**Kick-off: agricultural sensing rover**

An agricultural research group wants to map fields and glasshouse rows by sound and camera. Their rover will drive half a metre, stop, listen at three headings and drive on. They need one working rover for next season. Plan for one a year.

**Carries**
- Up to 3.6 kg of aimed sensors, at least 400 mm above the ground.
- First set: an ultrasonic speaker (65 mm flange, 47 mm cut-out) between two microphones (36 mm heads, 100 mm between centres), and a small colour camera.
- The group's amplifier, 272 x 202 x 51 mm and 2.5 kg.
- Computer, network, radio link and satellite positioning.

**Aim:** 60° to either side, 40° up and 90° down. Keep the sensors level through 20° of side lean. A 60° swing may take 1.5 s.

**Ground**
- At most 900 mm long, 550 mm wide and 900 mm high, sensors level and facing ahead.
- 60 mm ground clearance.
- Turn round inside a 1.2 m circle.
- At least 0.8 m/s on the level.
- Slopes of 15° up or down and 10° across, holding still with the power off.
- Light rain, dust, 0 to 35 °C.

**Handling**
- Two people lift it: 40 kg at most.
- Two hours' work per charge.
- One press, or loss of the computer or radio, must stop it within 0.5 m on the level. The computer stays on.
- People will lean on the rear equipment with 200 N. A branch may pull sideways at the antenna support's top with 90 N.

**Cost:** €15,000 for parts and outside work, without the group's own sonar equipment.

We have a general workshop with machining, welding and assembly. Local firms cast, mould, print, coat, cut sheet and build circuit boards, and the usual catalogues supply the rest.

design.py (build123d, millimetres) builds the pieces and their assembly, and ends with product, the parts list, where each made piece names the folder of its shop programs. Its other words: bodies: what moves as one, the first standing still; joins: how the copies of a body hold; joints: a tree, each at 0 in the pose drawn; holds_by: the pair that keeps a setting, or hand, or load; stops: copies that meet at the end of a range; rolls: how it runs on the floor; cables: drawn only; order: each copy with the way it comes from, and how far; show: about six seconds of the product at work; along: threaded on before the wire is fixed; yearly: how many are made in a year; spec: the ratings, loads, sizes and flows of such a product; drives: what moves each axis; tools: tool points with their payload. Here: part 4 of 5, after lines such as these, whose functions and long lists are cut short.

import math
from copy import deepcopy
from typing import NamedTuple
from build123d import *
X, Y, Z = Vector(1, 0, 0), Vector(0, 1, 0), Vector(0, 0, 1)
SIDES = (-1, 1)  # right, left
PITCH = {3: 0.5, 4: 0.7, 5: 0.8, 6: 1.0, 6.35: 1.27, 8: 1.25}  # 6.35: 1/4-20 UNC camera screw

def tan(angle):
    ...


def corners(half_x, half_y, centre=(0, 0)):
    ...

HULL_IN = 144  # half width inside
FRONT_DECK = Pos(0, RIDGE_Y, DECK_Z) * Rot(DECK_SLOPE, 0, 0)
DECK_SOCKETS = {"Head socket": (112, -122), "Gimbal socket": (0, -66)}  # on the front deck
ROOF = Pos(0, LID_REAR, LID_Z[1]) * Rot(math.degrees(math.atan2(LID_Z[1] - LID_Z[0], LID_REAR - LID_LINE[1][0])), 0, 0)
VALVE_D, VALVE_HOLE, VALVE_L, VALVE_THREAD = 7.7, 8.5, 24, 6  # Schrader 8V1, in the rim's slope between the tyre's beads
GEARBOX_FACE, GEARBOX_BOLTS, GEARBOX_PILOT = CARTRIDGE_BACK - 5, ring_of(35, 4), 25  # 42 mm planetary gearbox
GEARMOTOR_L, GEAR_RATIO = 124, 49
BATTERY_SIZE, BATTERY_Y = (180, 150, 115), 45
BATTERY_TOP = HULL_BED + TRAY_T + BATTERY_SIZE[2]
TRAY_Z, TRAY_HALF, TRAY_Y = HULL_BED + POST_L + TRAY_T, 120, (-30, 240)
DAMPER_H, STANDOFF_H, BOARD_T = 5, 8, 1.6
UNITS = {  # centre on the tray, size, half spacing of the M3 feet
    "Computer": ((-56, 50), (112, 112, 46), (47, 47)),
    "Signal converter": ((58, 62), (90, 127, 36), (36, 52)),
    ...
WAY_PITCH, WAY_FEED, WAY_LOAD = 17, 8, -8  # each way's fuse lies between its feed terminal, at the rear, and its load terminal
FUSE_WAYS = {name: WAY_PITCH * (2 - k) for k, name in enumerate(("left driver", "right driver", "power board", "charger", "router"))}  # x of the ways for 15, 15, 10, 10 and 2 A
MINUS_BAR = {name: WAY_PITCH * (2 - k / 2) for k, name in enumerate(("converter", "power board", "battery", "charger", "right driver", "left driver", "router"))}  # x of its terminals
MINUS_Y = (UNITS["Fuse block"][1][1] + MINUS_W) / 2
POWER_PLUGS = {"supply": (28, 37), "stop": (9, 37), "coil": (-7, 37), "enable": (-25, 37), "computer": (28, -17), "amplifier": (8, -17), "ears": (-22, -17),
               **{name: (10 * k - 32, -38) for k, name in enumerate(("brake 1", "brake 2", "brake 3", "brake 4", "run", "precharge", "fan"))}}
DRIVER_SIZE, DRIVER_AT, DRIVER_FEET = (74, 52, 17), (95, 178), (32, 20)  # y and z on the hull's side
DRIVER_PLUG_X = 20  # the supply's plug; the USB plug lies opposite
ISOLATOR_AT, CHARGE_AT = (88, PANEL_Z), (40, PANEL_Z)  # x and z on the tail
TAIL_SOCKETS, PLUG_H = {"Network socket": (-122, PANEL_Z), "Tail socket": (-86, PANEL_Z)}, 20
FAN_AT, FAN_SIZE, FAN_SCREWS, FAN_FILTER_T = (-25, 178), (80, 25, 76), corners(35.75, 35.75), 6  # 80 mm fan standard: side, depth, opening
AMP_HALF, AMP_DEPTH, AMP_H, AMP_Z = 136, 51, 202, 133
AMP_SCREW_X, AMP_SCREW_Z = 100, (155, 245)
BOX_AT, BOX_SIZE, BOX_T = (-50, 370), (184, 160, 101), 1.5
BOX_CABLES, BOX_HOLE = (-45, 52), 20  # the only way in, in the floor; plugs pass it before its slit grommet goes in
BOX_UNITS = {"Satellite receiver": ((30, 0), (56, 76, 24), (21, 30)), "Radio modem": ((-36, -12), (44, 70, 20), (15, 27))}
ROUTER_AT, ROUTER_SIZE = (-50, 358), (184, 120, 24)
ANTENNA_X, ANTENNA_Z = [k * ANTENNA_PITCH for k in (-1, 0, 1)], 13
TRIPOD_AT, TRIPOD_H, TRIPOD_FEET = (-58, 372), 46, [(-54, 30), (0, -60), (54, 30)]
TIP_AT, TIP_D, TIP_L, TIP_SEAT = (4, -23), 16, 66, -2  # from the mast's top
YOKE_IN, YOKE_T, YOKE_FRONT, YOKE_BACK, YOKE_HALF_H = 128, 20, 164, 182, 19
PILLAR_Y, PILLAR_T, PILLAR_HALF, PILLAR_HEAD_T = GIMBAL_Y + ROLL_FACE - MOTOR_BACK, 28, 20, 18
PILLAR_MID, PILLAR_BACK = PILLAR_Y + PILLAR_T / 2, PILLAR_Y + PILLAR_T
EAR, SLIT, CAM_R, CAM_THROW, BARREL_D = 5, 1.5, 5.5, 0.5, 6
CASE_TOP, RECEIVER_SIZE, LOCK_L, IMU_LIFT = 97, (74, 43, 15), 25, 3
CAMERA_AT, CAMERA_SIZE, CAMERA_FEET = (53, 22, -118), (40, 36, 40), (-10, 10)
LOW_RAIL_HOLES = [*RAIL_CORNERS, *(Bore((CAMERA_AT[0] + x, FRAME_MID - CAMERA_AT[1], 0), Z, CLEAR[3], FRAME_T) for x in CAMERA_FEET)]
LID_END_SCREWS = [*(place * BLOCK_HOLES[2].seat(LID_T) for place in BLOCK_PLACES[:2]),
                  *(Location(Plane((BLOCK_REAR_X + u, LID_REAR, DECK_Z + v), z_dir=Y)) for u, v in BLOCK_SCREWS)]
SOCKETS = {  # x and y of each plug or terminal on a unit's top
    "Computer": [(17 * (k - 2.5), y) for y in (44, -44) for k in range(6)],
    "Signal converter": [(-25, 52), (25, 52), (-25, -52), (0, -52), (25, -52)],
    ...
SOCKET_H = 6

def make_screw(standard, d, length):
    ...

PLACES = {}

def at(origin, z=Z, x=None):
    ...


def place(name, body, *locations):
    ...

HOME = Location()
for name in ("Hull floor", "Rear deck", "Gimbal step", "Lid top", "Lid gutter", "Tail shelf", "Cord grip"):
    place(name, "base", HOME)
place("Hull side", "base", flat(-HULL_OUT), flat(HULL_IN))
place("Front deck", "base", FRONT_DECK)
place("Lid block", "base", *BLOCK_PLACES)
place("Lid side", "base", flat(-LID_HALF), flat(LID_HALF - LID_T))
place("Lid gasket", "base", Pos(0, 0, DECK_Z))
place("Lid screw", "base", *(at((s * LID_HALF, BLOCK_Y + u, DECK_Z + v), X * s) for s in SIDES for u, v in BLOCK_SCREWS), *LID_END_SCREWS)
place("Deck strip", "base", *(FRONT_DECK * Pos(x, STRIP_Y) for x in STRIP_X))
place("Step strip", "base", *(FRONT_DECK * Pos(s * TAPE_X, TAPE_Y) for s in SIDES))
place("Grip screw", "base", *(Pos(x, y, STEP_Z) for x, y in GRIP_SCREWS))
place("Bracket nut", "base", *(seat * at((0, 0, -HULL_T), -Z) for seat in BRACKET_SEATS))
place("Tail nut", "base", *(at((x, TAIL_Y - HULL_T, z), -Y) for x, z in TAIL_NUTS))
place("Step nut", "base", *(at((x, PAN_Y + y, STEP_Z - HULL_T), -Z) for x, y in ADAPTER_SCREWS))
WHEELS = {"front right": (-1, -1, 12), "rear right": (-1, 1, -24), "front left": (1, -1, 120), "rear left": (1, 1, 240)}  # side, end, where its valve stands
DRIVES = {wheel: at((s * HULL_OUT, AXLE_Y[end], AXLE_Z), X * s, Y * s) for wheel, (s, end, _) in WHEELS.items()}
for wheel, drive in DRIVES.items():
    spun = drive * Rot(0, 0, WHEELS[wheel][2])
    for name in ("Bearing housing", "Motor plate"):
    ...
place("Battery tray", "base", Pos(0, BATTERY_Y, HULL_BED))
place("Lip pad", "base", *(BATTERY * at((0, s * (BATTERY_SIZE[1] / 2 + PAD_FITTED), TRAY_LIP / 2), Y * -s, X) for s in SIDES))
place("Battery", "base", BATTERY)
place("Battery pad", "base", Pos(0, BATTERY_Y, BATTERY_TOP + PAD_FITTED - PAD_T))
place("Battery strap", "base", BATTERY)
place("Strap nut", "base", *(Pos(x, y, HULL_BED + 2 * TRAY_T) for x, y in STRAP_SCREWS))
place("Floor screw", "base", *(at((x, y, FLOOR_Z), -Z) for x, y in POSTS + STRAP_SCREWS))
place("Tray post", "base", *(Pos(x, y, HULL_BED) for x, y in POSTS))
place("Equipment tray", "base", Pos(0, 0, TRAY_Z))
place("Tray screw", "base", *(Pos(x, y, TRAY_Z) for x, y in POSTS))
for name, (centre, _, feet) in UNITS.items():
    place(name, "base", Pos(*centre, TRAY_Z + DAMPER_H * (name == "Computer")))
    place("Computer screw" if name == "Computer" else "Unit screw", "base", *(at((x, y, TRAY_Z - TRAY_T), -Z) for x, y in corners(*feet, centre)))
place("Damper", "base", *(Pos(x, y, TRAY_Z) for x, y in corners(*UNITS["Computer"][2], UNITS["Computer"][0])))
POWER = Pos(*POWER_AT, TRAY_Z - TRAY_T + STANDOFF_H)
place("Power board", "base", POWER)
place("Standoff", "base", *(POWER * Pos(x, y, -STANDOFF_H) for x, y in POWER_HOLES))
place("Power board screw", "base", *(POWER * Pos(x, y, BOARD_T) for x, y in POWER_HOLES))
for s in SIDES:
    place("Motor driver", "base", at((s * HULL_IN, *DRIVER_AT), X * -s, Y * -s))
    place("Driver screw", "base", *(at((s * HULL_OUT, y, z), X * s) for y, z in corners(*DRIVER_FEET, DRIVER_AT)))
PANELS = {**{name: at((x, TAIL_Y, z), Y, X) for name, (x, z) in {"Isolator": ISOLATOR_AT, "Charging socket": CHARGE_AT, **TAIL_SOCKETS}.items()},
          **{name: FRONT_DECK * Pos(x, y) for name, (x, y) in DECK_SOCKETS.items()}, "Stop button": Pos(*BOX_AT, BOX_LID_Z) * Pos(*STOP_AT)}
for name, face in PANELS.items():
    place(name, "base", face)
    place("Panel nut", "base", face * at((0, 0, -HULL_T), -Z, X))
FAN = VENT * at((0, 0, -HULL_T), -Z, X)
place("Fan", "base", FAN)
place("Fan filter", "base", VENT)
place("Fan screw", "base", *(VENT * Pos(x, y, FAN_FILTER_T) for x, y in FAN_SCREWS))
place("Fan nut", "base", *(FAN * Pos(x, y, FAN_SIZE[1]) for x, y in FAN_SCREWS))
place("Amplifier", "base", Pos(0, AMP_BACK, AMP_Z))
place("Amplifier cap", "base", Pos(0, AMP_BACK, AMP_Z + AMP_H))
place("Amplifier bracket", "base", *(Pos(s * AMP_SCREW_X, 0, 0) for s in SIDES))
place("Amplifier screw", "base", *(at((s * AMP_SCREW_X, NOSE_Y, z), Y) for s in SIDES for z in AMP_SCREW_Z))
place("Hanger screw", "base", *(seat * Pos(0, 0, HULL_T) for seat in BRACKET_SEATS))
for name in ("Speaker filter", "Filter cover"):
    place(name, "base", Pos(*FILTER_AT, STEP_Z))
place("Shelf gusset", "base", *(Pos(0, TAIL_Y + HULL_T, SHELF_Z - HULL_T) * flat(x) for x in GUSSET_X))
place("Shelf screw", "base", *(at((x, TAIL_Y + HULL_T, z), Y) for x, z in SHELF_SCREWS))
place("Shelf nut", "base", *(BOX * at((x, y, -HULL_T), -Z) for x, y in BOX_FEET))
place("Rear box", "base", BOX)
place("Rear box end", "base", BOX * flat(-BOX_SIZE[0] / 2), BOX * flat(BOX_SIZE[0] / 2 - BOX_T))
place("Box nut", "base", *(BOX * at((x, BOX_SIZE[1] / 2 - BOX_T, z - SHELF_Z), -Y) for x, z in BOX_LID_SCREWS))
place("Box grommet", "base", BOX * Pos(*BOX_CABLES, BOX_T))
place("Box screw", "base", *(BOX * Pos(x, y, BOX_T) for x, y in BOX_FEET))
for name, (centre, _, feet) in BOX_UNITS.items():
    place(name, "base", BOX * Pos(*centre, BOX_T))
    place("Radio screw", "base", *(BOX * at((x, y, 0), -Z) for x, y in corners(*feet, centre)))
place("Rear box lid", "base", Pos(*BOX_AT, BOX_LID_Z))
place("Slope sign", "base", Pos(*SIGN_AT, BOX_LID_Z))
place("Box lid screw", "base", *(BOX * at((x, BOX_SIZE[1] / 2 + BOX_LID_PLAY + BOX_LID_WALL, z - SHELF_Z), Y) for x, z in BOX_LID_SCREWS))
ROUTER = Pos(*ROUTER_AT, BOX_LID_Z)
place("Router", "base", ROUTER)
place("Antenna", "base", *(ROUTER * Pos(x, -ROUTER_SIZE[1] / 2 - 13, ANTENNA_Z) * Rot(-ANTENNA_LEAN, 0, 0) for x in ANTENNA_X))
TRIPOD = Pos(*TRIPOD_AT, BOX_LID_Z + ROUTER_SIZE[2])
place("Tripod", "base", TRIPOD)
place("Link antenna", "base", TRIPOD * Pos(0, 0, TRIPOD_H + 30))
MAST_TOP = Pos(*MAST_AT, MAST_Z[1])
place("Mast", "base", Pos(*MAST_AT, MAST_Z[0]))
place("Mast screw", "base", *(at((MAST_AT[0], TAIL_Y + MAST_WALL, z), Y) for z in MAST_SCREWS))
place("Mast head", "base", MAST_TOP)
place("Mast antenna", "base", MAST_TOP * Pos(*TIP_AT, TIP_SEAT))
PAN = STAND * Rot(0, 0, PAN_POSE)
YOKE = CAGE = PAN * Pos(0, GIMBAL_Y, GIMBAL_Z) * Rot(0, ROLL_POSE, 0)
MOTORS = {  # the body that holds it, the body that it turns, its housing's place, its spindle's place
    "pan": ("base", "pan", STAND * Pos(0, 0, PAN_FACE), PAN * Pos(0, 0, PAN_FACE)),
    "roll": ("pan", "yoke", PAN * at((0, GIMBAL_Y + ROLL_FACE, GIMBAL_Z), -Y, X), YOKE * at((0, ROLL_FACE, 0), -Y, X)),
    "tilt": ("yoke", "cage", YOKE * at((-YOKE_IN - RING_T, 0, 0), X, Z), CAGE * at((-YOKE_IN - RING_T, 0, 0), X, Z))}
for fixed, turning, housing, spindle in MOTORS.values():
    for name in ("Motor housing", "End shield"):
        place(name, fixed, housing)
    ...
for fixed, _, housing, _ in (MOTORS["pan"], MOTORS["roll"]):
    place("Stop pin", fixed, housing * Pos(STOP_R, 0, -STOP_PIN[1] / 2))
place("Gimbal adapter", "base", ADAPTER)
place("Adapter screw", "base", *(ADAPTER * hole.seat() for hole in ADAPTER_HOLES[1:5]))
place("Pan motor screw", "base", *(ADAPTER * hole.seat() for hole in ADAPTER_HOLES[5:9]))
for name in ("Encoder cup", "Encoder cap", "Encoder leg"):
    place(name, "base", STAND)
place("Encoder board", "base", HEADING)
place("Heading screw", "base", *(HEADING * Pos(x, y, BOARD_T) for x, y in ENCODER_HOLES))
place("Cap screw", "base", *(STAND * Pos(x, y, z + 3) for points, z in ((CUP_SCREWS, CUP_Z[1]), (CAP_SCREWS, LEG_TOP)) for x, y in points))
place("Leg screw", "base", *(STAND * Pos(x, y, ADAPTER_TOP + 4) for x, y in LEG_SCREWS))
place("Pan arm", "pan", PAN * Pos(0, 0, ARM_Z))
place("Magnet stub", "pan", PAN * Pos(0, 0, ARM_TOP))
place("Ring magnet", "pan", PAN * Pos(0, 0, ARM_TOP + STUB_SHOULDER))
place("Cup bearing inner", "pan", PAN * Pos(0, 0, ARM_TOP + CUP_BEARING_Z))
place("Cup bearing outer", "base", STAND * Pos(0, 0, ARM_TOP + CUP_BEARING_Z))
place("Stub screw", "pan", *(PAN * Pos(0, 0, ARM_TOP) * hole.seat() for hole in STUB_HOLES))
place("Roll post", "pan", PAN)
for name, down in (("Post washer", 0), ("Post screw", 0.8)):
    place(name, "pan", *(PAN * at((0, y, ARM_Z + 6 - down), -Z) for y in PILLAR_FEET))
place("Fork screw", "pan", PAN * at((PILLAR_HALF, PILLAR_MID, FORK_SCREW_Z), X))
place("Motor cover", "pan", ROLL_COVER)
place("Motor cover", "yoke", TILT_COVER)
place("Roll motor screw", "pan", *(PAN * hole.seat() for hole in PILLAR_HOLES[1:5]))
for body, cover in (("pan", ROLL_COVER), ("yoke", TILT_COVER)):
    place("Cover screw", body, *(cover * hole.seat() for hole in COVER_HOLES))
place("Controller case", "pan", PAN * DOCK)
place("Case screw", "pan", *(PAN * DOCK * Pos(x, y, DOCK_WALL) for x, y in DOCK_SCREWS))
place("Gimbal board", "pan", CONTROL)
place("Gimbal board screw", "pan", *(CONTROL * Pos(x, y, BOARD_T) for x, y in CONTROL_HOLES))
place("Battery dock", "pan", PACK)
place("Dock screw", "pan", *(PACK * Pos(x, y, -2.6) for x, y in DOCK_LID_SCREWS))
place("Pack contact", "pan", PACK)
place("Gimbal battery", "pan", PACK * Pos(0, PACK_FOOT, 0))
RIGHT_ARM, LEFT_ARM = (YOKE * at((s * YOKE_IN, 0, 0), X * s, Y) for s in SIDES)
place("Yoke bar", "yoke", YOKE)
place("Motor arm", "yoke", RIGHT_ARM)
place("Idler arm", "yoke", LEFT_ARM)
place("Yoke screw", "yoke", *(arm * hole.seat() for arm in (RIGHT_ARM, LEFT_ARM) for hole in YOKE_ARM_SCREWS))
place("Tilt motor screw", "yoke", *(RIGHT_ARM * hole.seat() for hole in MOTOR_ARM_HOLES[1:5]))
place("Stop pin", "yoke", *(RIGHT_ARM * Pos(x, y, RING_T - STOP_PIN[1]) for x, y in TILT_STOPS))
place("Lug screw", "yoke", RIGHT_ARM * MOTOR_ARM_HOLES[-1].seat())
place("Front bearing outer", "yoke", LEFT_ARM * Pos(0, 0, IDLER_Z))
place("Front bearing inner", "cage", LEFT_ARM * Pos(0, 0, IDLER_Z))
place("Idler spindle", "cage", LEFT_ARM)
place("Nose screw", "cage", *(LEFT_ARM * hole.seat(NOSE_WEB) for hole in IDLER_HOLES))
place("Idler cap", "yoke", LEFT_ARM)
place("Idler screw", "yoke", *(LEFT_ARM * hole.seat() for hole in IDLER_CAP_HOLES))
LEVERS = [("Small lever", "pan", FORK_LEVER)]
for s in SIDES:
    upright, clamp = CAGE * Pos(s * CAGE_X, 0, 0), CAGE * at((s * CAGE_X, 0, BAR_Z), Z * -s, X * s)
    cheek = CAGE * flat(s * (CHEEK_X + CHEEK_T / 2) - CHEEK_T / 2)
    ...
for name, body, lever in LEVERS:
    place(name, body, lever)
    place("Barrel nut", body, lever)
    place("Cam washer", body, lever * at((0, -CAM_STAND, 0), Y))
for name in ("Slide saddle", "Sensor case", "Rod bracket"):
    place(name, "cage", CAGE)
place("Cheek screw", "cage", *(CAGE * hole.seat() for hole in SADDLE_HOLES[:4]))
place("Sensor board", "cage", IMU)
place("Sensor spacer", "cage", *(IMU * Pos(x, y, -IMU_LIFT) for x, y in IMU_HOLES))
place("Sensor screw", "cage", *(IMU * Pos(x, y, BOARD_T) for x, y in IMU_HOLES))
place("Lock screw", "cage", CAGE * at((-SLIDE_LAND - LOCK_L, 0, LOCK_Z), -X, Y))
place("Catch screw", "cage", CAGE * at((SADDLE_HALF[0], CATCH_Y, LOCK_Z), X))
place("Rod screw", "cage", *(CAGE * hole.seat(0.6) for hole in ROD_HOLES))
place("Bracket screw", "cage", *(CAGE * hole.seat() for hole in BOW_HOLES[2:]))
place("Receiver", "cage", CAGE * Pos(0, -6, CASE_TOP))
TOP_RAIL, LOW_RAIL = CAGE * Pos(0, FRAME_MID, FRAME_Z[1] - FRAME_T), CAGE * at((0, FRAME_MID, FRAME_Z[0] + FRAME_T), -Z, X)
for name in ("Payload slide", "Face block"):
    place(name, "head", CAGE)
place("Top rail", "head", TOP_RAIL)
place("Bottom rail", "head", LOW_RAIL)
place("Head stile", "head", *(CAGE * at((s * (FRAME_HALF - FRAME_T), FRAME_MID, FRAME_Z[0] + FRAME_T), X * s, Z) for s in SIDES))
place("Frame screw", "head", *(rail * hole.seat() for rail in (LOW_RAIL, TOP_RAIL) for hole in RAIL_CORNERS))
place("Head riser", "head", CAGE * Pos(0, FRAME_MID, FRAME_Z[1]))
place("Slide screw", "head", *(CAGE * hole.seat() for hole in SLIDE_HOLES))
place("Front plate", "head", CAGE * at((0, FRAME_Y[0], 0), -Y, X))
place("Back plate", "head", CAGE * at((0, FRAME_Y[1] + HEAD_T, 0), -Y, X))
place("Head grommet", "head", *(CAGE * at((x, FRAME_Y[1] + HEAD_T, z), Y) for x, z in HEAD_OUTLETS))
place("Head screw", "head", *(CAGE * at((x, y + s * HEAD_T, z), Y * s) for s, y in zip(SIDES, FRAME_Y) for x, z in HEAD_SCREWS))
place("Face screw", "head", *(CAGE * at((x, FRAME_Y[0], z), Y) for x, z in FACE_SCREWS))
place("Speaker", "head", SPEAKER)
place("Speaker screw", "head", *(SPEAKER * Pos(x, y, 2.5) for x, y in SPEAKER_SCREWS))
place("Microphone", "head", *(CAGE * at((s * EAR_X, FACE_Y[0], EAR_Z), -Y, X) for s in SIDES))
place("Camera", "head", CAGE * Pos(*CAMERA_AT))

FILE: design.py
place("Lens", "head", CAGE * Pos(*CAMERA_AT) * at((0, -CAMERA_SIZE[1] / 2, 0), -Y, X))
place("Camera screw", "head", *(LOW_RAIL * hole.seat() for hole in LOW_RAIL_HOLES[4:]))

CLIPS = [("yoke", YOKE * at((80, (YOKE_FRONT + YOKE_BACK) / 2, -YOKE_HALF_H), -Z, -X)), ("pan", PAN * at((PILLAR_HALF, PILLAR_MID, 490), X, -Z)),
         ("base", ROOF * Pos(134, -220) * Rot(0, 0, -90)), ("base", FRONT_DECK * Pos(135, -62) * Rot(0, 0, -90))]
for body, clip in CLIPS:
    place("Cable clip", body, clip)


# ======== What each piece is
SHEET, ALLOY, STEEL = "aluminium 5052-H32", "aluminium 6061-T6", "steel C45"
HULL_GREY, LID_GREY, RIM_GREY, BLACK, RED, BRIGHT = "#a9b8c4 paint", "#5c616e paint", "#7b8196 paint", "#1c1c1c anodised", "#96201e anodised", "aluminium"
MADE = {
    (SHEET, LID_GREY): ["Hull floor", "Hull side", "Lid top", "Lid side", "Lid gutter"],
    (SHEET, HULL_GREY): ["Rear deck", "Front deck", "Gimbal step", "Lid block", "Tail shelf", "Shelf gusset"],
    (SHEET, "#35302c paint"): ["Rear box", "Rear box end", "Amplifier bracket"],
    (SHEET, BRIGHT): ["Battery tray", "Battery strap", "Equipment tray", "Front plate", "Back plate"],
    (STEEL, "#1c1c1c paint"): ["Idler cap"],
    (ALLOY, BRIGHT): ["Bearing housing", "Motor plate", "Tray post", "Head riser", "Magnet stub"],
    ("aluminium 7075-T6", BRIGHT): ["Motor spindle"],
    ("aluminium 6063-T6", BRIGHT): ["Top rail", "Bottom rail", "Head stile"],
    ("aluminium 6063-T6", BLACK): ["Mast", "Upright", "Crossbar"],
    (ALLOY, BLACK): ["Motor housing", "End shield", "Motor cover", "Gimbal adapter", "Pan arm", "Roll post", "Yoke bar", "Motor arm", "Idler arm",
                     "Tilt hub", "Cross clamp", "Bar clamp", "Slide saddle", "Payload slide", "Rod bracket"],
    (ALLOY, RED): ["Large lever", "Small lever"],
    (STEEL, "zinc steel"): ["Axle", "Hub", "Axle collar", "Bearing spacer", "Idler spindle"],
    ("steel DC01", RIM_GREY): ["Rim half", "Inner rim half"],
    (ALLOY, RIM_GREY): ["Rim plate"],
    ("foam", "black rubber"): ["Lid gasket", "Battery pad", "Lip pad"],
    ("rubber EPDM", "#2b2826 rubber"): ["Deck strip"],
    ("rubber EPDM", "#6b645c rubber"): ["Step strip"],
    ("PA12", "#3a332c plastic"): ["Amplifier cap", "Rear box lid"],
    ("PA12", "#1c1c1c plastic"): ["Mast head", "Cord grip", "Controller case", "Battery dock", "Sensor case"],
    ("PA12", "#f1ede2 plastic"): ["Filter cover", "Encoder cup", "Face block"],
    ("PA12", "#e8541e plastic"): ["Encoder cap"],
    ("PA12", "#c9568c plastic"): ["Encoder leg"],
    ("FR4", "green"): ["Power board", "Gimbal board", "Encoder board", "Sensor board"]}
SCREWS = {  # those in metal are set with medium thread locker, but for those that are undone in use: the lids' and the post's
    ("ISO4762", 3, 8): ["Tilt motor screw", "Shield screw"], ("ISO4762", 3, 10): ["Nose screw"], ("ISO4762", 3, 12): ["Plate screw"], ("ISO4762", 3, 16): ["Cheek screw", "Camera screw"],
    ("ISO4762", 3, 20): ["Pan motor screw", "Lever screw", "Bracket screw"], ("ISO4762", 3, 25): ["Roll motor screw"], ("ISO4762", 3, 50): ["Fork screw"],
    ("ISO4762", 4, 12): ["Gearbox screw", "Yoke screw"], ("ISO4762", 4, 20): ["Post screw"],
    ("ISO4762", 5, 10): ["Shelf screw"], ("ISO4762", 5, 12): ["Drive screw", "Adapter screw", "Amplifier screw"],
    ("ISO7380", 3, 5): ["Neck screw"], ("ISO7380", 3, 6): ["Power board screw", "Encoder screw", "Lug screw"], ("ISO7380", 3, 8): ["Unit screw", "Radio screw", "Stub screw", "Case screw", "Head screw"],
    ("ISO7380", 3, 10): ["Driver screw", "Sensor screw", "Leg screw"], ("ISO7380", 3, 12): ["Computer screw"], ("ISO7380", 3, 16): ["Frame screw", "Cover screw"], ("ISO7380", 3, 20): ["Idler screw"],
    ("ISO7380", 4, 8): ["Lid screw", "Box screw", "Box lid screw"], ("ISO7380", 4, 25): ["Catch screw"], ("ISO7380", 4, 40): ["Fan screw"],
    ("ISO7380", 5, 8): ["Mast screw"], ("ISO7380", 5, 10): ["Hanger screw"], ("ISO7380", 5, 12): ["Floor screw", "Tray screw"],
    ("ISO4017", 6, 12): ["Rim screw"], ("ISO4017", 8, 16): ["Axle screw"],
    ("TAPPING", 2.9, 9.5): ["Gimbal board screw", "Heading screw", "Cap screw", "Dock screw", "Face screw", "Speaker screw", "Grip screw"]}
STANDARD = {
    "CLINCH M5": ["Tail nut", "Step nut", "Drive nut", "Strap nut", "Bracket nut"], "CLINCH M4": ["Shelf nut", "Box nut"], "STANDOFF M3x8": ["Standoff"],
    "BEARING 6004": ["Wheel bearing inner", "Wheel bearing outer"], "BEARING 6805": ["Front bearing inner", "Front bearing outer"],
    "BEARING 6903": ["Rear bearing inner", "Rear bearing outer"], "BEARING 688": ["Cup bearing inner", "Cup bearing outer"],
    "ISO4026 M3x4": ["Rod screw"], "NYLON M3": ["Encoder washer"], "ISO7089 M4": ["Post washer"], "ISO4032 M4": ["Fan nut"], "ISO2338 4x12": ["Stop pin"]}


def screw(name):
    return make_screw(*next(size for size, names in SCREWS.items() if name in names))


def thread(d, start, end, male=False, pitch=None):
    return {"male": male, "d": d, "pitch": pitch or PITCH[d], "from": list(start), "to": list(end)}


def unit(what, material, finish, grams, threads=(), **more):
    return {"bought": what, "material": material, "finish": finish, "grams": grams, **({"threads": list(threads)} if threads else {}), **more}


def cased(name, what, finish, grams):
    feet = DRIVER_FEET if name == "Motor driver" else {**UNITS, **BOX_UNITS}[name][2]
    return {name: unit(what, "aluminium", finish, grams, [thread(3, (x, y, 0), (x, y, 8)) for x, y in corners(*feet)])}


GEARMOTOR = f"DC motor with planetary gearbox, 24 V 60 W 3600 rpm, {GEAR_RATIO}:1, with spring-applied brake 24 V 5 W 0.08 N m and quadrature encoder"
FRAMELESS = "frameless brushless motor 52 x 16, 14.8 V 15 W, 0.6 N m rated, 0.24 N m/A, 2.3 ohm"
WIFI = "dual-band router 12 V 12 W with three antennas"
PANEL_THREAD = [thread(22, (0, 0, 0), (0, 0, -12), True, 1.5)]
BOUGHT = {
    "Tyre": unit("turf tyre 254 x 82 for a 4 inch rim, with tube", "rubber NR", "#4f4638 rubber", 850),
    "Valve": unit("the tube's Schrader valve stem", "rubber EPDM", "black rubber", 4, [thread(VALVE_D, (0, 0, VALVE_L), (0, 0, VALVE_L - VALVE_THREAD - 2), True, 0.794)]),
    "Valve cap": unit("cap for a Schrader valve", "PP", "black plastic", 0.3, [thread(VALVE_D, (0, 0, 0), (0, 0, VALVE_THREAD), pitch=0.794)]),
    "Gearmotor": unit(GEARMOTOR, "steel", "zinc steel", 760, [thread(4, (x, y, 0), (x, y, -8)) for x, y in GEARBOX_BOLTS]),
    "Gearmotor shaft": unit(GEARMOTOR, "steel", "steel", 22),
    "Hub key": unit("parallel key DIN 6885 A 6 x 6 x 18", "steel", "steel", 5),
    "Coupling key": unit("parallel key DIN 6885 A 4 x 4 x 12", "steel", "steel", 1.4),
    "Axle circlip": unit("circlip DIN 471 20 x 1.2", "spring steel", "blackened steel", 1.3, flexible=True),
    "Housing circlip": unit("circlip DIN 472 42 x 1.75", "spring steel", "blackened steel", 5.4, flexible=True),
    "Lip seal": unit("radial shaft seal 25 x 35 x 7", "rubber NBR", "black rubber", 6),
    "Axle washer": unit("large washer ISO 7093 M8", "steel", "zinc steel", 6),
    "Battery": unit("LiFePO4 battery 25.6 V 15 Ah with protection circuit and thermistor", "ABS", "#23262b plastic", 3300),
    **cased("Computer", "small computer 19 V 65 W with USB, network, SPI and serial ports and a watchdog contact", "#3a3d42 paint", 560),
    **cased("Signal converter", "USB data converter, 16 bit, 500 kS/s, two analogue outputs, 5 V 1.2 W", "#2a4a86 paint", 160),
    **cased("Computer converter", "DC converter 24 V to 19 V 5 A", "aluminium", 110),
    **cased("Amplifier converter", "DC converter 24 V to 12 V 10 A", "aluminium", 110),
    **cased("Contactor", "normally open DC contactor 60 A with 24 V 3 W coil", "black plastic", 120),
    **cased("Main fuse", "fuse holder with 30 A fuse", "black plastic", 35),
    **cased("Fuse block", "fuse block with five separate ways and a minus bar, blade fuses 15, 15, 10, 10 and 2 A", "black plastic", 100),
    **cased("Motor driver", "dual motor driver 24 V 2 x 15 A with encoder inputs and USB", "#25282c paint", 90),
    **cased("Satellite receiver", "satellite receiver 5 V 1 W", "#3a3d42 paint", 70),
    **cased("Radio modem", "radio modem 5 V 1 W", "#3a3d42 paint", 50),
    "Damper": unit("rubber spacer 10 x 5", "rubber NR", "black rubber", 0.4),
    "Stop button": unit("latching mushroom stop button 22 mm, 24 V 6 A, normally closed", "PC", "#c0281e plastic", 40, PANEL_THREAD),
    "Isolator": unit("battery isolator switch 22 mm, 48 V 100 A", "PA6", "#c0281e plastic", 60, PANEL_THREAD),
    "Charging socket": unit("charging socket 22 mm with cap, 30 V 10 A", "PA6", "black plastic", 20, PANEL_THREAD),
    "Panel nut": unit("panel nut M22 x 1.5", "PA6", "black plastic", 2, [thread(22, (0, 0, 0), (0, 0, 5), pitch=1.5)]),
    "Network socket": unit("sealed RJ45 feed-through 22 mm, with its plug", "PA6", "black plastic", 22, PANEL_THREAD),
    **{name: unit(f"sealed keyed {poles}-pole panel connector 22 mm, with its plug", "PA6", "black plastic", 24, PANEL_THREAD) for name, poles in (("Tail socket", 12), ("Head socket", 19), ("Gimbal socket", 5))},
    "Fan": unit("fan 80 x 25, 24 V 2 W, 60 m3/h", "PBT-GF30", "black plastic", 75),
    "Fan filter": unit("filter guard for an 80 mm fan", "ABS", "black plastic", 14),
    "Cable clip": unit("self-adhesive clip for 9 mm cable", "PA6", "white plastic", 0.7),
    "Wave washer": unit("wave spring washer 36.5 x 31 x 0.4 for a 37 mm bearing seat", "spring steel", "blackened steel", 0.9, flexible=True),
    "Cam washer": unit("acetal washer 3.2 x 8 x 2", "acetal (POM)", "black plastic", 0.1),
    "Head grommet": unit("cable grommet for a 16 mm hole", "rubber EPDM", "black rubber", 1.5),
    "Box grommet": unit("slit cable grommet for a 20 mm hole in 1.5 mm sheet", "rubber EPDM", "black rubber", 2),
    "Lead sleeve": unit("silicone sleeve 6.2 x 4.8", "silicone", "black rubber", 0.1),
    "Spindle sleeve": unit("silicone sleeve 10.3 x 9.2", "silicone", "black rubber", 1.2),
    "Amplifier": unit("four-channel car amplifier 12 V 4 x 70 W, to 100 kHz", "aluminium", "#171311 paint", 2500,
                      [thread(5, (s * AMP_SCREW_X, 0, z - AMP_Z), (s * AMP_SCREW_X, -10, z - AMP_Z)) for s in SIDES for z in AMP_SCREW_Z]),
    "Speaker filter": unit("tweeter filter 4.7 uF 100 V on a terminal strip", "PA6", "#d9c23a plastic", 12),
    "Router": unit(WIFI, "ABS", "#f4f4f0 plastic", 290),
    "Antenna": unit(WIFI, "ABS", "#f4f4f0 plastic", 14),
    "Slope sign": unit("self-adhesive sign 120 x 20, printed: DO NOT LEAN HERE ON SLOPES - ROVER TIPS", "PC", "#e8c21e plastic", 3),
    "Tripod": unit("table tripod with ball head", "aluminium", "#b8b8b4 paint", 45),
    "Link antenna": unit("cased antenna for the radio modem", "ABS", "#33363a plastic", 20),
    "Mast antenna": unit("helical satellite antenna 16 x 66", "aluminium", "#c4bba4 paint", 20),
    "Stator": unit(FRAMELESS, "steel", "copper", 85),
    "Rotor": unit(FRAMELESS, "steel", "steel", 40),

    "Ring magnet": unit("ring magnet 24 x 17 x 6, NdFeB N45H, magnetised across", "steel", "nickel", 10),
    "Gimbal battery": unit("lithium pack 14.8 V 3.4 Ah with on button, 15 A fuse, protection circuit and thermistor", "ABS", "#26262a plastic", 330),
    "Pack contact": unit("two-pole blade connector 15 A", "PA6", "black plastic", 2),
    "Tube plug": unit("ribbed plug for 20 mm tube", "TPE", "#1c1c1c plastic", 2),
    "Barrel nut": unit("barrel nut M3, 6 x 10", "steel", "zinc steel", 2, [thread(3, (0, -BARREL_D / 2, 0), (0, BARREL_D / 2, 0))]),
    "Sensor spacer": unit("nylon spacer 6 x 3 for M3", "PA6", "white plastic", 0.1),
    "Lock screw": unit("wing screw M4 x 25", "steel", "zinc steel", 7, [thread(4, (0, 0, 0), (0, 0, -LOCK_L), True)]),
    "Receiver": unit("gimbal's radio receiver 3.3 V 0.3 W", "ABS", "#26262a plastic", 40),
    "Slide screw": unit("socket cap screw 1/4-20 UNC x 1 1/4", "steel", "zinc steel", 10, [thread(6.35, (0, 0, 0), (0, 0, -31.75), True)]),
    "Speaker": unit("ring tweeter 25 mm, 4 ohm 30 W, 65 mm flange", "ABS", "#1f1d1c plastic", 100),
    "Microphone": unit("ultrasonic condenser microphone 5 V 0.1 W with preamplifier", "aluminium", "#cfc6b0 paint", 55),
    "Camera": unit("USB colour camera 5 V 2 W, C mount", "aluminium", "#1c1c1c paint", 75,
                   [*(thread(3, (x, 0, CAMERA_SIZE[2] / 2), (x, 0, CAMERA_SIZE[2] / 2 - 8)) for x in CAMERA_FEET), thread(25.4, (0, -CAMERA_SIZE[1] / 2, 0), (0, 6 - CAMERA_SIZE[1] / 2, 0), pitch=0.794)]),
    "Lens": unit("wide C-mount lens", "aluminium", "#121212 paint", 170, [thread(25.4, (0, 0, 0), (0, 0, -4), True, 0.794)])}
PIECES = {**{name: {"folder": name.lower().replace(" ", "_"), "material": material, "finish": finish} for (material, finish), names in MADE.items() for name in names},
          **{name: {"bought": f"{standard} {'M' * (standard != 'TAPPING')}{d}x{length}"} for (standard, d, length), names in SCREWS.items() for name in names},
          **{name: {"bought": what} for what, names in STANDARD.items() for name in names}, **BOUGHT}


# ======== Joins
def each(name, *numbers):
    return [f"{name}-{k}" for k in numbers or range(1, len(PLACES[name]) + 1)]


def share(name, k, parts=4):
    """The copies of a piece that belong to the k-th of its like groups."""
    count = len(PLACES[name]) // parts
    return each(name, *range(k * count + 1, (k + 1) * count + 1))


def joined(firsts, seconds, how):
    return [[first, second, how] for first in firsts for second in seconds]


def paired(firsts, seconds, how):
    return [[first, second, how] for first, second in zip(firsts, seconds)]


JOINS = [  # welds are TIG; glue is epoxy in seats, and foam tape on flat faces
    *joined(each("Hull side"), ["Hull floor-1", "Rear deck-1", "Front deck-1"], "weld"), ["Front deck-1", "Rear deck-1", "weld"],
    *joined(["Hull floor-1", "Gimbal step-1"], ["Front deck-1", "Rear deck-1"], "weld"),
    *joined(each("Lid block"), ["Rear deck-1"], "weld"), *joined(each("Lid side"), ["Lid top-1", "Lid gutter-1"], "weld"), ["Lid gutter-1", "Lid top-1", "weld"],
    *joined(each("Rear box end"), ["Rear box-1"], "weld"),
    *joined(each("Tail nut"), ["Hull floor-1"], "press"), *joined(each("Step nut"), ["Gimbal step-1"], "press"), *joined(each("Strap nut"), ["Battery strap-1"], "press"),
    *joined(each("Bracket nut", 1, 2), ["Hull floor-1"], "press"), *joined(each("Bracket nut", 3, 4), ["Front deck-1"], "press"),
    *(join for k in (0, 1) for join in joined(share("Drive nut", k, 2), each("Hull side", k + 1), "press")),
    *joined(each("Shelf nut"), ["Tail shelf-1"], "press"), *joined(each("Box nut"), ["Rear box-1"], "press"), *joined(each("Standoff"), ["Equipment tray-1"], "press"),
    ["Lid gasket-1", "Rear deck-1", "glue"], *joined(each("Deck strip") + each("Step strip"), ["Front deck-1"], "glue"), ["Battery pad-1", "Battery strap-1", "glue"],
    *joined(each("Lip pad"), ["Battery tray-1"], "glue"),
    *joined(each("Shelf gusset"), ["Tail shelf-1"], "weld"),
    ["Amplifier cap-1", "Amplifier-1", "glue"], *joined(["Speaker filter-1", "Filter cover-1"], ["Gimbal step-1"], "glue"),
    *paired(each("Cable clip"), ["Yoke bar-1", "Roll post-1", "Lid top-1", "Front deck-1"], "glue"),
    ["Slope sign-1", "Rear box lid-1", "glue"], ["Router-1", "Rear box lid-1", "glue"], ["Tripod-1", "Router-1", "glue"],
    ["Link antenna-1", "Tripod-1", "glue"],  # it sits on the ball head's own 1/4-20 stud
    ["Mast head-1", "Mast-1", "glue"], ["Mast antenna-1", "Mast head-1", "glue"],
    *paired(each("Lip seal"), each("Bearing housing"), "press"),
    *paired(each("Valve"), each("Tyre"), "glue"),  # its maker vulcanises the stem to the tube
    *paired(each("Tyre"), each("Inner rim half"), "press"), *paired(each("Tyre"), each("Rim half"), "press"), *paired(each("Axle collar"), each("Axle"), "glue"),
    *(join for k in range(4) for join in joined(share("Wheel bearing inner", k), share("Axle", k), "press")),
    *paired(each("Stator"), each("Motor housing"), "glue"), *paired(each("Rotor"), each("Motor spindle"), "glue"),
    *paired(each("Ring magnet"), each("Motor spindle") + each("Magnet stub"), "glue"),
    *paired(each("Front bearing inner"), each("Motor spindle") + each("Idler spindle"), "press"), *paired(each("Rear bearing inner"), each("Motor spindle"), "press"),
    ["Cup bearing inner-1", "Magnet stub-1", "press"], ["Cup bearing outer-1", "Encoder cup-1", "glue"],
    *paired(each("Stop pin"), each("Motor housing", 1, 2) + 2 * ["Motor arm-1"], "press"),
    ["Gimbal battery-1", "Battery dock-1", "snap"], ["Pack contact-1", "Battery dock-1", "glue"],
    *paired(each("Upright"), each("Tilt hub"), "glue"), *paired(each("Tube plug"), each("Upright"), "press"), *paired(each("Cross clamp"), each("Upright"), "clamp"),
    *joined(each("Crossbar"), each("Cross clamp"), "glue"), *joined(each("Bar clamp"), ["Crossbar-1"], "clamp"),
    ["Receiver-1", "Sensor case-1", "glue"], *joined(each("Microphone"), ["Face block-1"], "glue"),
    *paired(each("Lead sleeve"), each("End shield"), "press"), *paired(each("Spindle sleeve"), each("Motor spindle"), "press")]


# ======== Order of assembly
def way(frame, local):
    return [round(v, 5) for v in Plane(frame).from_local_coords(Vector(local)) - frame.position]


def frame_of(copy):
    name, _, number = copy.rpartition("-")
    return PLACES[name][int(number) - 1][1]


def put(names, towards=None, travel=40, frame=HOME):
    """One step; the pieces come from that side of the frame."""
    names = [names] if isinstance(names, str) else names
    return {"put": names, "from": way(frame, towards), "travel": travel} if towards is not None else {"put": names}


def fit(names, travel=25, towards=Z):
    """Steps for copies that each come along one of their own axes, as screws do."""
    steps = {}
    for copy in names:
        steps.setdefault(tuple(way(frame_of(copy), towards)), []).append(copy)
    return [{"put": group, "from": list(direction), "travel": travel} for direction, group in steps.items()]


def group(name, *steps):
    return {"group": name, "steps": list(steps)}


def panel_steps(*names, inside=()):
    """Each unit from outside, and its nut from behind; inside: the nut's further way, out of the hull."""
    nuts = [f"Panel nut-{list(PANELS).index(name) + 1}" for name in names]
    return [*fit([f"{name}-1" for name in names], 35), *({"put": [nut], "path": [way(frame_of(nut), Z * 35), *inside]} for nut in nuts)]


def hull_steps():
    steps = [group(f"side {k}", put(each("Hull side", k + 1)), *fit(share("Drive nut", k, 2), 10)) for k in (0, 1)]
    return [*steps, group("step", put("Gimbal step-1"), *fit(each("Step nut"), 10)), group("front deck", put("Front deck-1"), *fit(each("Bracket nut", 3, 4), 10)),
            put("Hull floor-1"), *fit(each("Tail nut") + each("Bracket nut", 1, 2), 10), put("@side 0", -X), put("@side 1", X),
            put("Rear deck-1", Z, 100), put("@front deck", Z, 110), put("@step", Z, 70), put(each("Lid block"), Z), put(each("Deck strip") + each("Step strip"), Z, 20, FRONT_DECK),
            *panel_steps(*DECK_SOCKETS, inside=[[0, 220, 0], [-50, 0, 0]]), *panel_steps("Isolator", "Charging socket"), *panel_steps(*TAIL_SOCKETS, inside=[[50, 0, 0]]),
            *fit(["Fan-1"], 30), *fit(["Fan filter-1"]), *fit(each("Fan screw"), 45), *fit(each("Fan nut"), 15), put("Cord grip-1", -Y, 70), *fit(each("Grip screw")),
            group("amplifier", put("Amplifier-1"), put(each("Amplifier bracket"), Y), *fit(each("Amplifier screw")), put("Amplifier cap-1", Z)), put("@amplifier", -Y, 60), *fit(each("Hanger screw"))]


def drive_steps(k, drive):
    def own(name, *which):
        return [copy for i, copy in enumerate(share(name, k)) if not which or i in which]

    def bearing(i):
        return own("Wheel bearing inner", i) + own("Wheel bearing outer", i)
    return [group(f"axle {k}", put(own("Axle")), put(bearing(1), -Z, 55, drive), put(own("Bearing spacer"), -Z, 45, drive), put(bearing(0), -Z, 40, drive),
                  put(own("Axle circlip"), -Z, 25, drive), put(own("Axle collar"), -Z, 20, drive)),
            group(f"gearmotor {k}", put(own("Gearmotor") + own("Gearmotor shaft")), *fit(own("Coupling key"), 10, X), put(own("Motor plate"), Z, 30, drive), *fit(own("Gearbox screw"))),
            group(f"drive {k}", put(own("Bearing housing")), put(f"@axle {k}", -Z, 110, drive), put(own("Housing circlip"), -Z, 45, drive), put(own("Lip seal"), Z, 45, drive),
                  put(f"@gearmotor {k}", -Z, 30, drive), *fit(own("Plate screw"), 15), *fit(own("Hub key"), 10, X)),
            put(f"@drive {k}", Z, 160, drive), *fit(own("Drive screw"))]


def wheel_steps(k, drive):
    return [group(f"rim {k}", put(share("Rim half", k)), *fit(share("Valve", k), 30, -Z)),
            group(f"wheel {k}", put(share("Hub", k)), put(share("Inner rim half", k), Z, 70, drive), put(share("Tyre", k), Z, 100, drive), put(f"@rim {k}", Z, 60, drive),
                  {"put": share("Rim plate", k), "path": [way(drive, Z * 50)]}, *fit(share("Rim screw", k)), *fit(share("Valve cap", k), 8)),
            put(f"@wheel {k}", Z, 80, drive), *fit(share("Axle washer", k)), *fit(share("Axle screw", k))]


def inside_steps():
    return [group("strap", put("Battery strap-1"), *fit(each("Strap nut"), 10), put("Battery pad-1", -Z, 130)),
            group("tray", put("Equipment tray-1"), *fit(each("Standoff"), 15, -Z), put("Power board-1", Z), *fit(each("Power board screw")), put(each("Damper"), Z),
                  put([f"{name}-1" for name in UNITS], Z), *fit(each("Computer screw") + each("Unit screw"))),
            *({"put": each("Motor driver", k + 1), "path": [[-30 * s, 0, 0], [0, 0, 200]]} for k, s in enumerate(SIDES)), *fit(each("Driver screw")),
            group("battery tray", put("Battery tray-1"), *fit(each("Lip pad"), 10)), put("@battery tray", Z, 260), put("Battery-1", Z, 260), put("@strap", Z, 260), put(each("Tray post"), Z, 260), *fit(each("Floor screw")),
            put("@tray", Z, 150), *fit(each("Tray screw"))]


def motor_steps(k, axis):
    """Stator, spindle and end shield of one gimbal motor, built aside."""
    frame = MOTORS[axis][2]

    def own(*names):
        return [f"{name}-{k + 1}" for name in names]
    return [group(f"{axis} spindle", put(own("Motor spindle")), put(own("Rotor"), -Z, 35, frame), put(own("Front bearing inner", "Front bearing outer"), Z, 25, frame),
                  put(own("Rear bearing inner", "Rear bearing outer"), -Z, 20, frame)),
            group(f"{axis} motor", put(own("Motor housing")), *fit(own("Stop pin") * (axis != "tilt"), 10), put(own("Wave washer"), -Z, 35, frame), put(own("Stator"), -Z, 25, frame),
                  put(f"@{axis} spindle", -Z, 50, frame), put(own("End shield"), -Z, 20, frame), *fit(share("Shield screw", k, 3), 15),
                  put(own("Lead sleeve"), -Z, 15, frame), put(own("Spindle sleeve"), -Z, 60, frame), put(own("Ring magnet"), -Z, 10, frame), put(share("Encoder washer", k, 3), -Z, 10, frame), put(own("Encoder board"), -Z, 10, frame), *fit(share("Encoder screw", k, 3), 15))]


def lever_steps(k):
    """The k-th cam lever, with its barrel nut."""
    name, _, frame = LEVERS[k]
    lever = f"{name}-{sum(other[0] == name for other in LEVERS[:k + 1])}"
    return [group(f"lever {k}", put(lever), put(each("Barrel nut", k + 1), Z, 25, frame)), *fit(each("Cam washer", k + 1), 10), put(f"@lever {k}", Y, 25, frame),
            *fit(each("Lever screw", k) if k else each("Fork screw"), 60 if k == 0 else 25)]


def gimbal_steps():
    return [*(step for k, axis in enumerate(MOTORS) for step in motor_steps(k, axis)),
            group("pan stand", put("Gimbal adapter-1"), put("@pan motor", Z), *fit(each("Pan motor screw"))),
            put("@pan stand", Z), *fit(each("Adapter screw")), put("Encoder leg-1", Z), *fit(each("Leg screw")),
            group("pan arm", put("Pan arm-1"), put("Roll post-1", Z), *fit(each("Post washer")), *fit(each("Post screw"), 30), *lever_steps(0),
                  put("@roll motor", -Y, 30, PAN), *fit(each("Roll motor screw"), 35), put("Motor cover-1", Y, 20, PAN), *fit(share("Cover screw", 0, 2)),
                  put("Controller case-1", Y, 20, PAN), *fit(each("Case screw")), put("Gimbal board-1", Y, 25, PAN), *fit(each("Gimbal board screw")),
                  put("Battery dock-1", Y, 20, PAN), *fit(each("Dock screw")), put("Pack contact-1", Y, 20, PAN)),
            put("@pan arm", Z), *fit(share("Nose screw", 0)), put("Magnet stub-1", Z), *fit(each("Stub screw")), put("Ring magnet-4", Z, 15), put(["Cup bearing inner-1", "Cup bearing outer-1"], Z, 15),
            group("heading", put("Encoder cup-1"), put("Encoder board-4", -Z), *fit(each("Heading screw")), put("Encoder cap-1", Z), *fit(each("Cap screw", 1, 2))),
            put("@heading", Z), *fit(each("Cap screw", 3, 4), 45),
            group("right arm", put("Motor arm-1"), *fit(each("Stop pin", 3, 4), 15, -Z), *fit(each("Lug screw")), put("@tilt motor", Z, 35, RIGHT_ARM), *fit(each("Tilt motor screw")),
                  put("Motor cover-2", Z, 20, RIGHT_ARM), *fit(share("Cover screw", 1, 2)),
                  put("Tilt hub-1", -Z, 20, RIGHT_ARM), *fit(share("Nose screw", 2), 35)),
            group("idler", put("Idler spindle-1"), put(["Front bearing inner-4", "Front bearing outer-4"], -Z, 25, LEFT_ARM)),
            group("left arm", put("Idler arm-1"), put("@idler", Z, 35, LEFT_ARM), put("Idler cap-1", Z, 25, LEFT_ARM), *fit(each("Idler screw")),
                  put("Tilt hub-2", -Z, 20, LEFT_ARM), *fit(share("Nose screw", 3), 35)),
            put("Yoke bar-1", -Y, 30, YOKE), *fit(share("Nose screw", 1)), put("@right arm", Z, 30, RIGHT_ARM), put("@left arm", Z, 30, LEFT_ARM), *fit(each("Yoke screw"), 35),
            put(each("Upright"), Z, 30, CAGE), *fit(each("Neck screw"), 10),
            group("crossbar", put("Slide saddle-1"), put(each("Sensor spacer"), Z, 10, CAGE), put("Sensor board-1", Z, 10, CAGE), *fit(each("Sensor screw")),
                  put(each("Bar clamp"), Z, 20, CAGE), *fit(each("Cheek screw")), put("Sensor case-1", Z, 60, CAGE), put(each("Crossbar"), X, 160, CAGE),
                  put("Cross clamp-1", -X, 25, CAGE), put("Cross clamp-2", X, 25, CAGE), *(step for k in range(1, 5) for step in lever_steps(k)), put("Receiver-1", Z, 20, CAGE)),
            put("@crossbar", Z, 110, CAGE), *fit(each("Tube plug"), 20),
            group("face", put("Face block-1"), put("Front plate-1", Y, 15, CAGE), *fit(each("Face screw")), *fit(["Speaker-1"], 40), *fit(each("Speaker screw")), *fit(each("Microphone"), 90)),
            group("head", put("Bottom rail-1"), put(each("Head stile"), Z, 20, CAGE), *fit(share("Frame screw", 0, 2)), put("Camera-1", -Z, 20, CAGE), *fit(each("Camera screw")), *fit(["Lens-1"], 20),
                  put("Top rail-1", Z, 20, CAGE), *fit(share("Frame screw", 1, 2)), put("@face", -Y, 110, CAGE), put("Back plate-1", Y, 20, CAGE), *fit(each("Head screw")), *fit(each("Head grommet"), 15),
                  put("Head riser-1", Z, 20, CAGE), put("Payload slide-1", Z, 20, CAGE), *fit(each("Slide screw"), 45)),
            put("@head", -Y, 120, CAGE), *fit(["Lock screw-1", "Catch screw-1"], 30), put("Rod bracket-1", -Y, 30, CAGE), *fit(each("Bracket screw"), 45), *fit(each("Rod screw"), 10),
            put("Gimbal battery-1", Z, 160), *fit(each("Cable clip"), 10)]


def outside_steps():
    return [put("Lid gasket-1", Z), group("lid", put("Lid top-1"), put("Lid gutter-1", -Z, 60), put("Lid side-1", -X), put("Lid side-2", X)), put("@lid", Z, 60), *fit(each("Lid screw")),
            group("shelf", put("Tail shelf-1"), *fit(each("Shelf nut"), 10), put(each("Shelf gusset"), -Z, 60)), put("@shelf", Y), *fit(each("Shelf screw")),
            group("box", put("Rear box-1"), *fit(each("Box nut"), 10), put("Rear box end-1", -X), put("Rear box end-2", X), put("Box grommet-1", Z, 110), put([f"{name}-1" for name in BOX_UNITS], Z, 110), *fit(each("Radio screw"))),
            put("@box", Z), *fit(each("Box screw")), group("box lid", put("Rear box lid-1"), *panel_steps("Stop button")), put("@box lid", Z, 60), *fit(each("Box lid screw")),
            put("Slope sign-1", Z, 20), put(["Router-1", *each("Antenna")], Z), put("Tripod-1", Z), put("Link antenna-1", Z),
            put("Mast-1", Y), *fit(each("Mast screw"), 35), put("Mast head-1", Z, 60), put("Mast antenna-1", Z), put("Speaker filter-1", Z), put("Filter cover-1", Z)]


ORDER = [*hull_steps(), *(step for k, drive in enumerate(DRIVES.values()) for step in drive_steps(k, drive)), *inside_steps(),
         *(step for k, drive in enumerate(DRIVES.values()) for step in wheel_steps(k, drive)), *outside_steps(), *gimbal_steps()]


# ======== Cables
# Rails
#   24 V: battery, 25.6 V 15 Ah -> 30 A fuse -> isolator -> contactor -> fuse block, and its minus bar -> battery, all in 6 mm2; 20 A at rated load
#   Minus: both drivers, the power board, the charging socket, the 12 V output and the router each have a black core to the minus bar
#   24 V drives: contactor -> a 15 A fuse and 2 x 1.5 mm2 to each of two drivers, which charge up through 22 ohm on the power board before the contactor closes
#   24 V power board: isolator -> the contactor's input terminal -> 10 A fuse -> 2 x 1 mm2
#   24 V control: power board, 2 A fuse -> fan; and -> stop button -> contactor's coil, four brakes and the gimbal's run input -> a transistor that the computer's watchdog contact
#     must keep on. The computer lets it go after each stop, and when the operator's radio falls silent, so that nothing starts again by itself.
#   19 V 5 A: power board, 5 A fuse -> converter -> computer
#   12 V 10 A: power board, 7.5 A fuse -> converter -> amplifier in 2 x 1.5 mm2; and -> 2 x 1 mm2 -> 2 A fuse -> 2 x 0.5 mm2 -> tail socket -> router
#   5 V 0.2 A: the power board's linear regulator -> signal converter's terminals -> both microphones
#   Charging: socket -> 2 x 1 mm2 -> 10 A fuse -> 30 A fuse -> battery, which stays in its place; 29.2 V 5 A, with the isolator on or off
#   14.8 V 4 A, 12 A peak: gimbal battery, with its own 15 A fuse and button -> contact block -> gimbal board
# Drives and sensors
#   Wheel motors, 3.1 A rated and 6 A peak, and their encoders: the driver on their side, by a six-core cable each; the drivers take orders by USB
#   Pan, roll and tilt stators, 2.5 A rated and 5 A peak: three bridges on the gimbal board, each with its own 5 A limit, and off unless both run input and controller free them;
#     their encoders, the inertial sensor and the receiver: its inputs, through the hollow spindles. Leads get their plugs' shells once they are through sleeves and spindles.
#   Speaker: signal converter -> amplifier -> filter; microphones: head socket -> signal converter
#   Camera and heading encoder: head socket -> computer; gimbal link: gimbal socket -> computer; satellite receiver and modem: tail socket -> computer
BLACK_WIRE, RED_WIRE, GREY_WIRE, WHITE_WIRE = "black rubber", "#c0281e rubber", "#b9b2a2 rubber", "#f4f2ea rubber"
BEND = 3.5  # radius, in cable diameters


def cable(d, finish, *legs):
    """Each leg is (body, frame, points): a line that is tied to that body. Between two legs the cable hangs free."""
    through = []
    for body, frame, points in legs:
        line = [(frame * Pos(spot)).position for spot in points]
        ways = [(b - a).normalized() for a, b in zip(line, line[1:])]
        stations = [(line[0], ways[0])]
        for k, (before, after) in enumerate(zip(ways, ways[1:]), 1):
            room = min((line[k] - line[j]).length / (1.02 if j in (0, len(ways)) else 2.02) for j in (k - 1, k + 1))
            reach = min(room, max(BEND * d * tan(before.get_angle(after) / 2), 14 if room < 24 else 0.6 * room))
            stations += [(line[k] - before * reach, before), (line[k] + after * reach, after)]
        through += [[body, [round(v, 3) for v in spot], [round(v, 4) for v in heading]] for spot, heading in [*stations, (line[-1], ways[-1])]]
    return {"d": d, "finish": finish, "through": through}


def wire(d, finish, *points):
    return cable(d, finish, ("base", HOME, points))


def spot(frame, local):
    return tuple((frame * Pos(local)).position)


def socket(name, k):
    height = {**UNITS, **BOX_UNITS}[name][1][2] + SOCKET_H
    return spot(frame_of(f"{name}-1"), (*SOCKETS[name][k], height))


def fuse(name, terminal):
    return socket("Fuse block", SOCKETS["Fuse block"].index((FUSE_WAYS[name], terminal)))


def minus(name):
    return spot(frame_of("Fuse block-1"), (MINUS_BAR[name], MINUS_Y, UNITS["Fuse block"][1][2] + SOCKET_H))


def either_side(middle, offset):
    """The two poles of a plug, or two lugs on one terminal."""
    return [tuple(Vector(middle) + offset * s) for s in SIDES]


def power(name):
    return spot(POWER, (*POWER_PLUGS[name], BOARD_T))


def rising(start, z):
    return [start, (*start[:2], z)]


def falling(end, z):
    return rising(end, z)[::-1]


def over(d, finish, start, end, z):
    """Up from one socket and down into another."""
    return wire(d, finish, *rising(start, z), *falling(end, z))


def branch(d, z, starts, ends):
    """A red and a black core, up from the fuse block and down along the points of their ends."""
    return [wire(d, finish, *rising(start, z), *falling(end[0], z), *end[1:]) for finish, start, end in zip((RED_WIRE, BLACK_WIRE), starts, ends)]


def behind(name, x=0.0, y=0.0, reach=25):
    """Into the back of a panel unit."""
    return [spot(PANELS[name], (x, y, z)) for z in (-30 - reach, -30)]


def plugged(name, x=0.0, y=0.0, reach=30):
    """Into a panel socket's plug."""
    return [spot(PANELS[name], (x, y, z)) for z in (PLUG_H + reach, PLUG_H)]

def hull_cables():
    terminal_y, terminal_z, gap_y = BATTERY_Y + BATTERY_SIZE[1] / 2 - 4, BATTERY_TOP + 6, TRAY_Y[1] + 5
    driver_x, driver_top, driver_end = HULL_IN - DRIVER_SIZE[2] / 2, DRIVER_AT[1] + DRIVER_SIZE[1] / 2 + SOCKET_H, DRIVER_SIZE[0] / 2 + SOCKET_H

    def up_to(end, z, x=None):
        """From under the tray, round its rear edge."""
        return [*rising((end[0] if x is None else x, gap_y, terminal_z), z), *falling(end, z)]

    def poles(middle, offset):
        return [[pole] for pole in either_side(middle, offset)]
    fused, switched = (either_side(socket(name, 0), X * 3) for name in ("Main fuse", "Contactor"))
    cables = [
        wire(4, RED_WIRE, (60, terminal_y, terminal_z), (60, 150, terminal_z), *up_to(socket("Main fuse", 1), 272)),
        wire(4, RED_WIRE, *rising(fused[1], 275), *falling((131, 222, ISOLATOR_AT[1]), 275), *behind("Isolator", 4, reach=16)),
        wire(4, RED_WIRE, *behind("Isolator", -4)[::-1], (58, 215, ISOLATOR_AT[1]), *up_to(switched[1], 290, 57)),
        over(4, RED_WIRE, socket("Contactor", 2), fuse("left driver", WAY_FEED), 284), over(4, RED_WIRE, socket("Contactor", 1), fuse("right driver", WAY_FEED), 292),
        over(4, RED_WIRE, switched[0], fuse("power board", WAY_FEED), 300), over(4, RED_WIRE, fused[0], fuse("charger", WAY_FEED), 330),
        wire(4, BLACK_WIRE, (-60, terminal_y, terminal_z), (-60, 150, terminal_z), *up_to(minus("battery"), 278, -4)),
        *branch(2, 260, (fuse("power board", WAY_LOAD), minus("power board")), poles(power("supply"), X * 2)),
        *branch(2, 324, (fuse("charger", WAY_LOAD), minus("charger")), [behind("Charging socket", 4 * s, reach=6.5) for s in SIDES]),
        *branch(2, 288, (fuse("router", WAY_FEED), minus("converter")), poles(socket("Amplifier converter", 2), X * 2.5)),
        over(3, BLACK_WIRE, socket("Contactor", 4), power("coil"), 305),
        over(2, RED_WIRE, socket("Contactor", 3), power("precharge"), 311), wire(2, BLACK_WIRE, *rising(spot(FAN, (25, FAN_SIZE[0] / 2, 15)), 322), *falling(power("fan"), 322)),
        over(3, GREY_WIRE, socket("Computer", 4), power("enable"), 295), over(4, BLACK_WIRE, power("computer"), socket("Computer converter", 0), 262),
        over(4, BLACK_WIRE, power("amplifier"), socket("Amplifier converter", 0), 272), over(4, BLACK_WIRE, socket("Computer converter", 1), socket("Computer", 5), 292),
        over(3, GREY_WIRE, power("ears"), socket("Signal converter", 1), 302), over(3.5, GREY_WIRE, socket("Computer", 11), socket("Signal converter", 0), 290)]
    for s, name, port, z in ((-1, "right driver", 0, 302), (1, "left driver", 10, 266)):
        supply, usb = either_side((s * driver_x, DRIVER_AT[0], driver_top), Y * s * DRIVER_PLUG_X)
        cables += [*branch(2.4, z, (fuse(name, WAY_LOAD), minus(name)), poles(supply, Y * -s * 2.5)), over(3.5, GREY_WIRE, socket("Computer", port), usb, 297)]
    for k, (wheel, (s, end, _)) in enumerate(WHEELS.items(), 1):
        motor, brake = (spot(DRIVES[wheel], (u * s, 22, GEARBOX_FACE + 7.5 - GEARMOTOR_L)) for u in (-2.5, 3.5))
        start, edge = power(f"brake {k}"), TRAY_Y[end > 0] + 5 * end
        drop_x = 3 * s - 102 if end > 0 else start[0] + 8  # the rear brakes' leads go down beside the fuse block
        turn_y = 168 if end > 0 else motor[1]  # the rear motors' leads cross ahead of the tail socket's
        low = 168 + 6 * (s < 0 < end)  # one rear brake's lead passes over the other's
        cables += [wire(5, BLACK_WIRE, (s * driver_x, DRIVER_AT[0] + end * driver_end, DRIVER_AT[1] + 12), (s * driver_x, turn_y, DRIVER_AT[1] + 12),
                        *([(motor[0], turn_y, 172)] * (end > 0)), *falling(motor, 172)),
                   wire(2.5, BLACK_WIRE, *rising(start, 280), *falling((drop_x, edge, low), 280), *falling(brake, low))]
    return cables


def tail_cables():
    def inside(start, z, points):
        return [*rising(start, z), *falling(points[0], z), *points[1:]]

    def under_tray(x, y):
        """Down between tray and hull, and under the tray into the tail socket."""
        turn, back = behind("Tail socket", x, y, 60 + x)
        return [(gap_x - y, *turn[1:]), turn, back]

    def floor(x, y, low):
        return rising((BOX_AT[0] + BOX_CABLES[0] + x, BOX_AT[1] + BOX_CABLES[1] + y, low), 360)

    def outside(x, y):
        return plugged("Tail socket", x, y)[::-1]
    network, supply = (spot(ROUTER, (x, 10 - ROUTER_SIZE[1] / 2, ANTENNA_Z)) for x in (-15, 56))
    tip, button, ways = spot(MAST_TOP, (*TIP_AT, TIP_SEAT)), behind("Stop button", reach=160), corners(2, 2)
    starts = {0: (socket("Computer", 2), 288), 1: (socket("Computer", 3), 292), 3: (power("stop"), 296)}
    gap_x, patch = -(TRAY_HALF + HULL_IN) / 2, behind("Network socket", reach=48)  # the patch lead runs straight for its plug's length
    return [wire(4, WHITE_WIRE, *inside(socket("Computer", 1), 296, [(gap_x, patch[0][1], TRAY_Z + 16), *patch])),
            wire(4, WHITE_WIRE, *plugged("Network socket")[::-1], (-125, 462, 255), (-157, 448, 286), (-157, 343, 280), (-160, 250, 292), (-162, 218, 365),
                 (-116, 212, 414), (network[0], 262, network[2] - 4), (network[0], 284, network[2]), network),
            *(wire(3, BLACK_WIRE, *inside(*start, under_tray(*ways[k]))) for k, start in starts.items()),
            *branch(1.6, 268, (fuse("router", WAY_LOAD), minus("router")), [under_tray(x, ways[2][1]) for x in (4.5, 6.5)]),
            wire(3, GREY_WIRE, *outside(*ways[0]), *floor(-2.5, -2.5, 245), *falling(socket("Radio modem", 0), 360)),
            wire(3, GREY_WIRE, *outside(*ways[1]), *floor(2.5, -2.5, 245), *falling(socket("Satellite receiver", 0), 360)),
            wire(3, BLACK_WIRE, *outside(*ways[2]), *rising((52, 360, 215), supply[2]), (52, 268, supply[2]), (supply[0], 268, supply[2]), supply),
            wire(3, BLACK_WIRE, *outside(*ways[3]), *button),
            wire(2.5, BLACK_WIRE, *rising(socket("Radio modem", 1), 360), *floor(-2.5, 2.5, 270)[::-1], *rising((-80, 462, 270), 450), spot(TRIPOD, (0, 40, TRIPOD_H + 39)), spot(TRIPOD, (0, 13, TRIPOD_H + 39))),
            wire(4, BLACK_WIRE, *rising(socket("Satellite receiver", 1), 360), *floor(2.5, 2.5, 262)[::-1], (70, 430, 262), (185, 330, 320), (162, 262, 360), *falling(tip, 422))]


def bundle(legs, u, v):
    """One cable of a wrapped bundle: the legs' points, moved aside by u and v."""
    line = [Vector(spot(frame, local)) for _, frame, points in legs for local in points]
    side, moved = X, []
    for before, here, after in zip(line[:1] + line, line, line[1:] + line[-1:]):
        ahead = sum((run.normalized() for run in (here - before, after - here) if run.length), Vector()).normalized()
        side = (side - ahead * side.dot(ahead)).normalized()
        moved.append(tuple(here + side * u + ahead.cross(side) * v))
    return [(body, HOME, [moved.pop(0) for _ in points]) for body, _, points in legs]
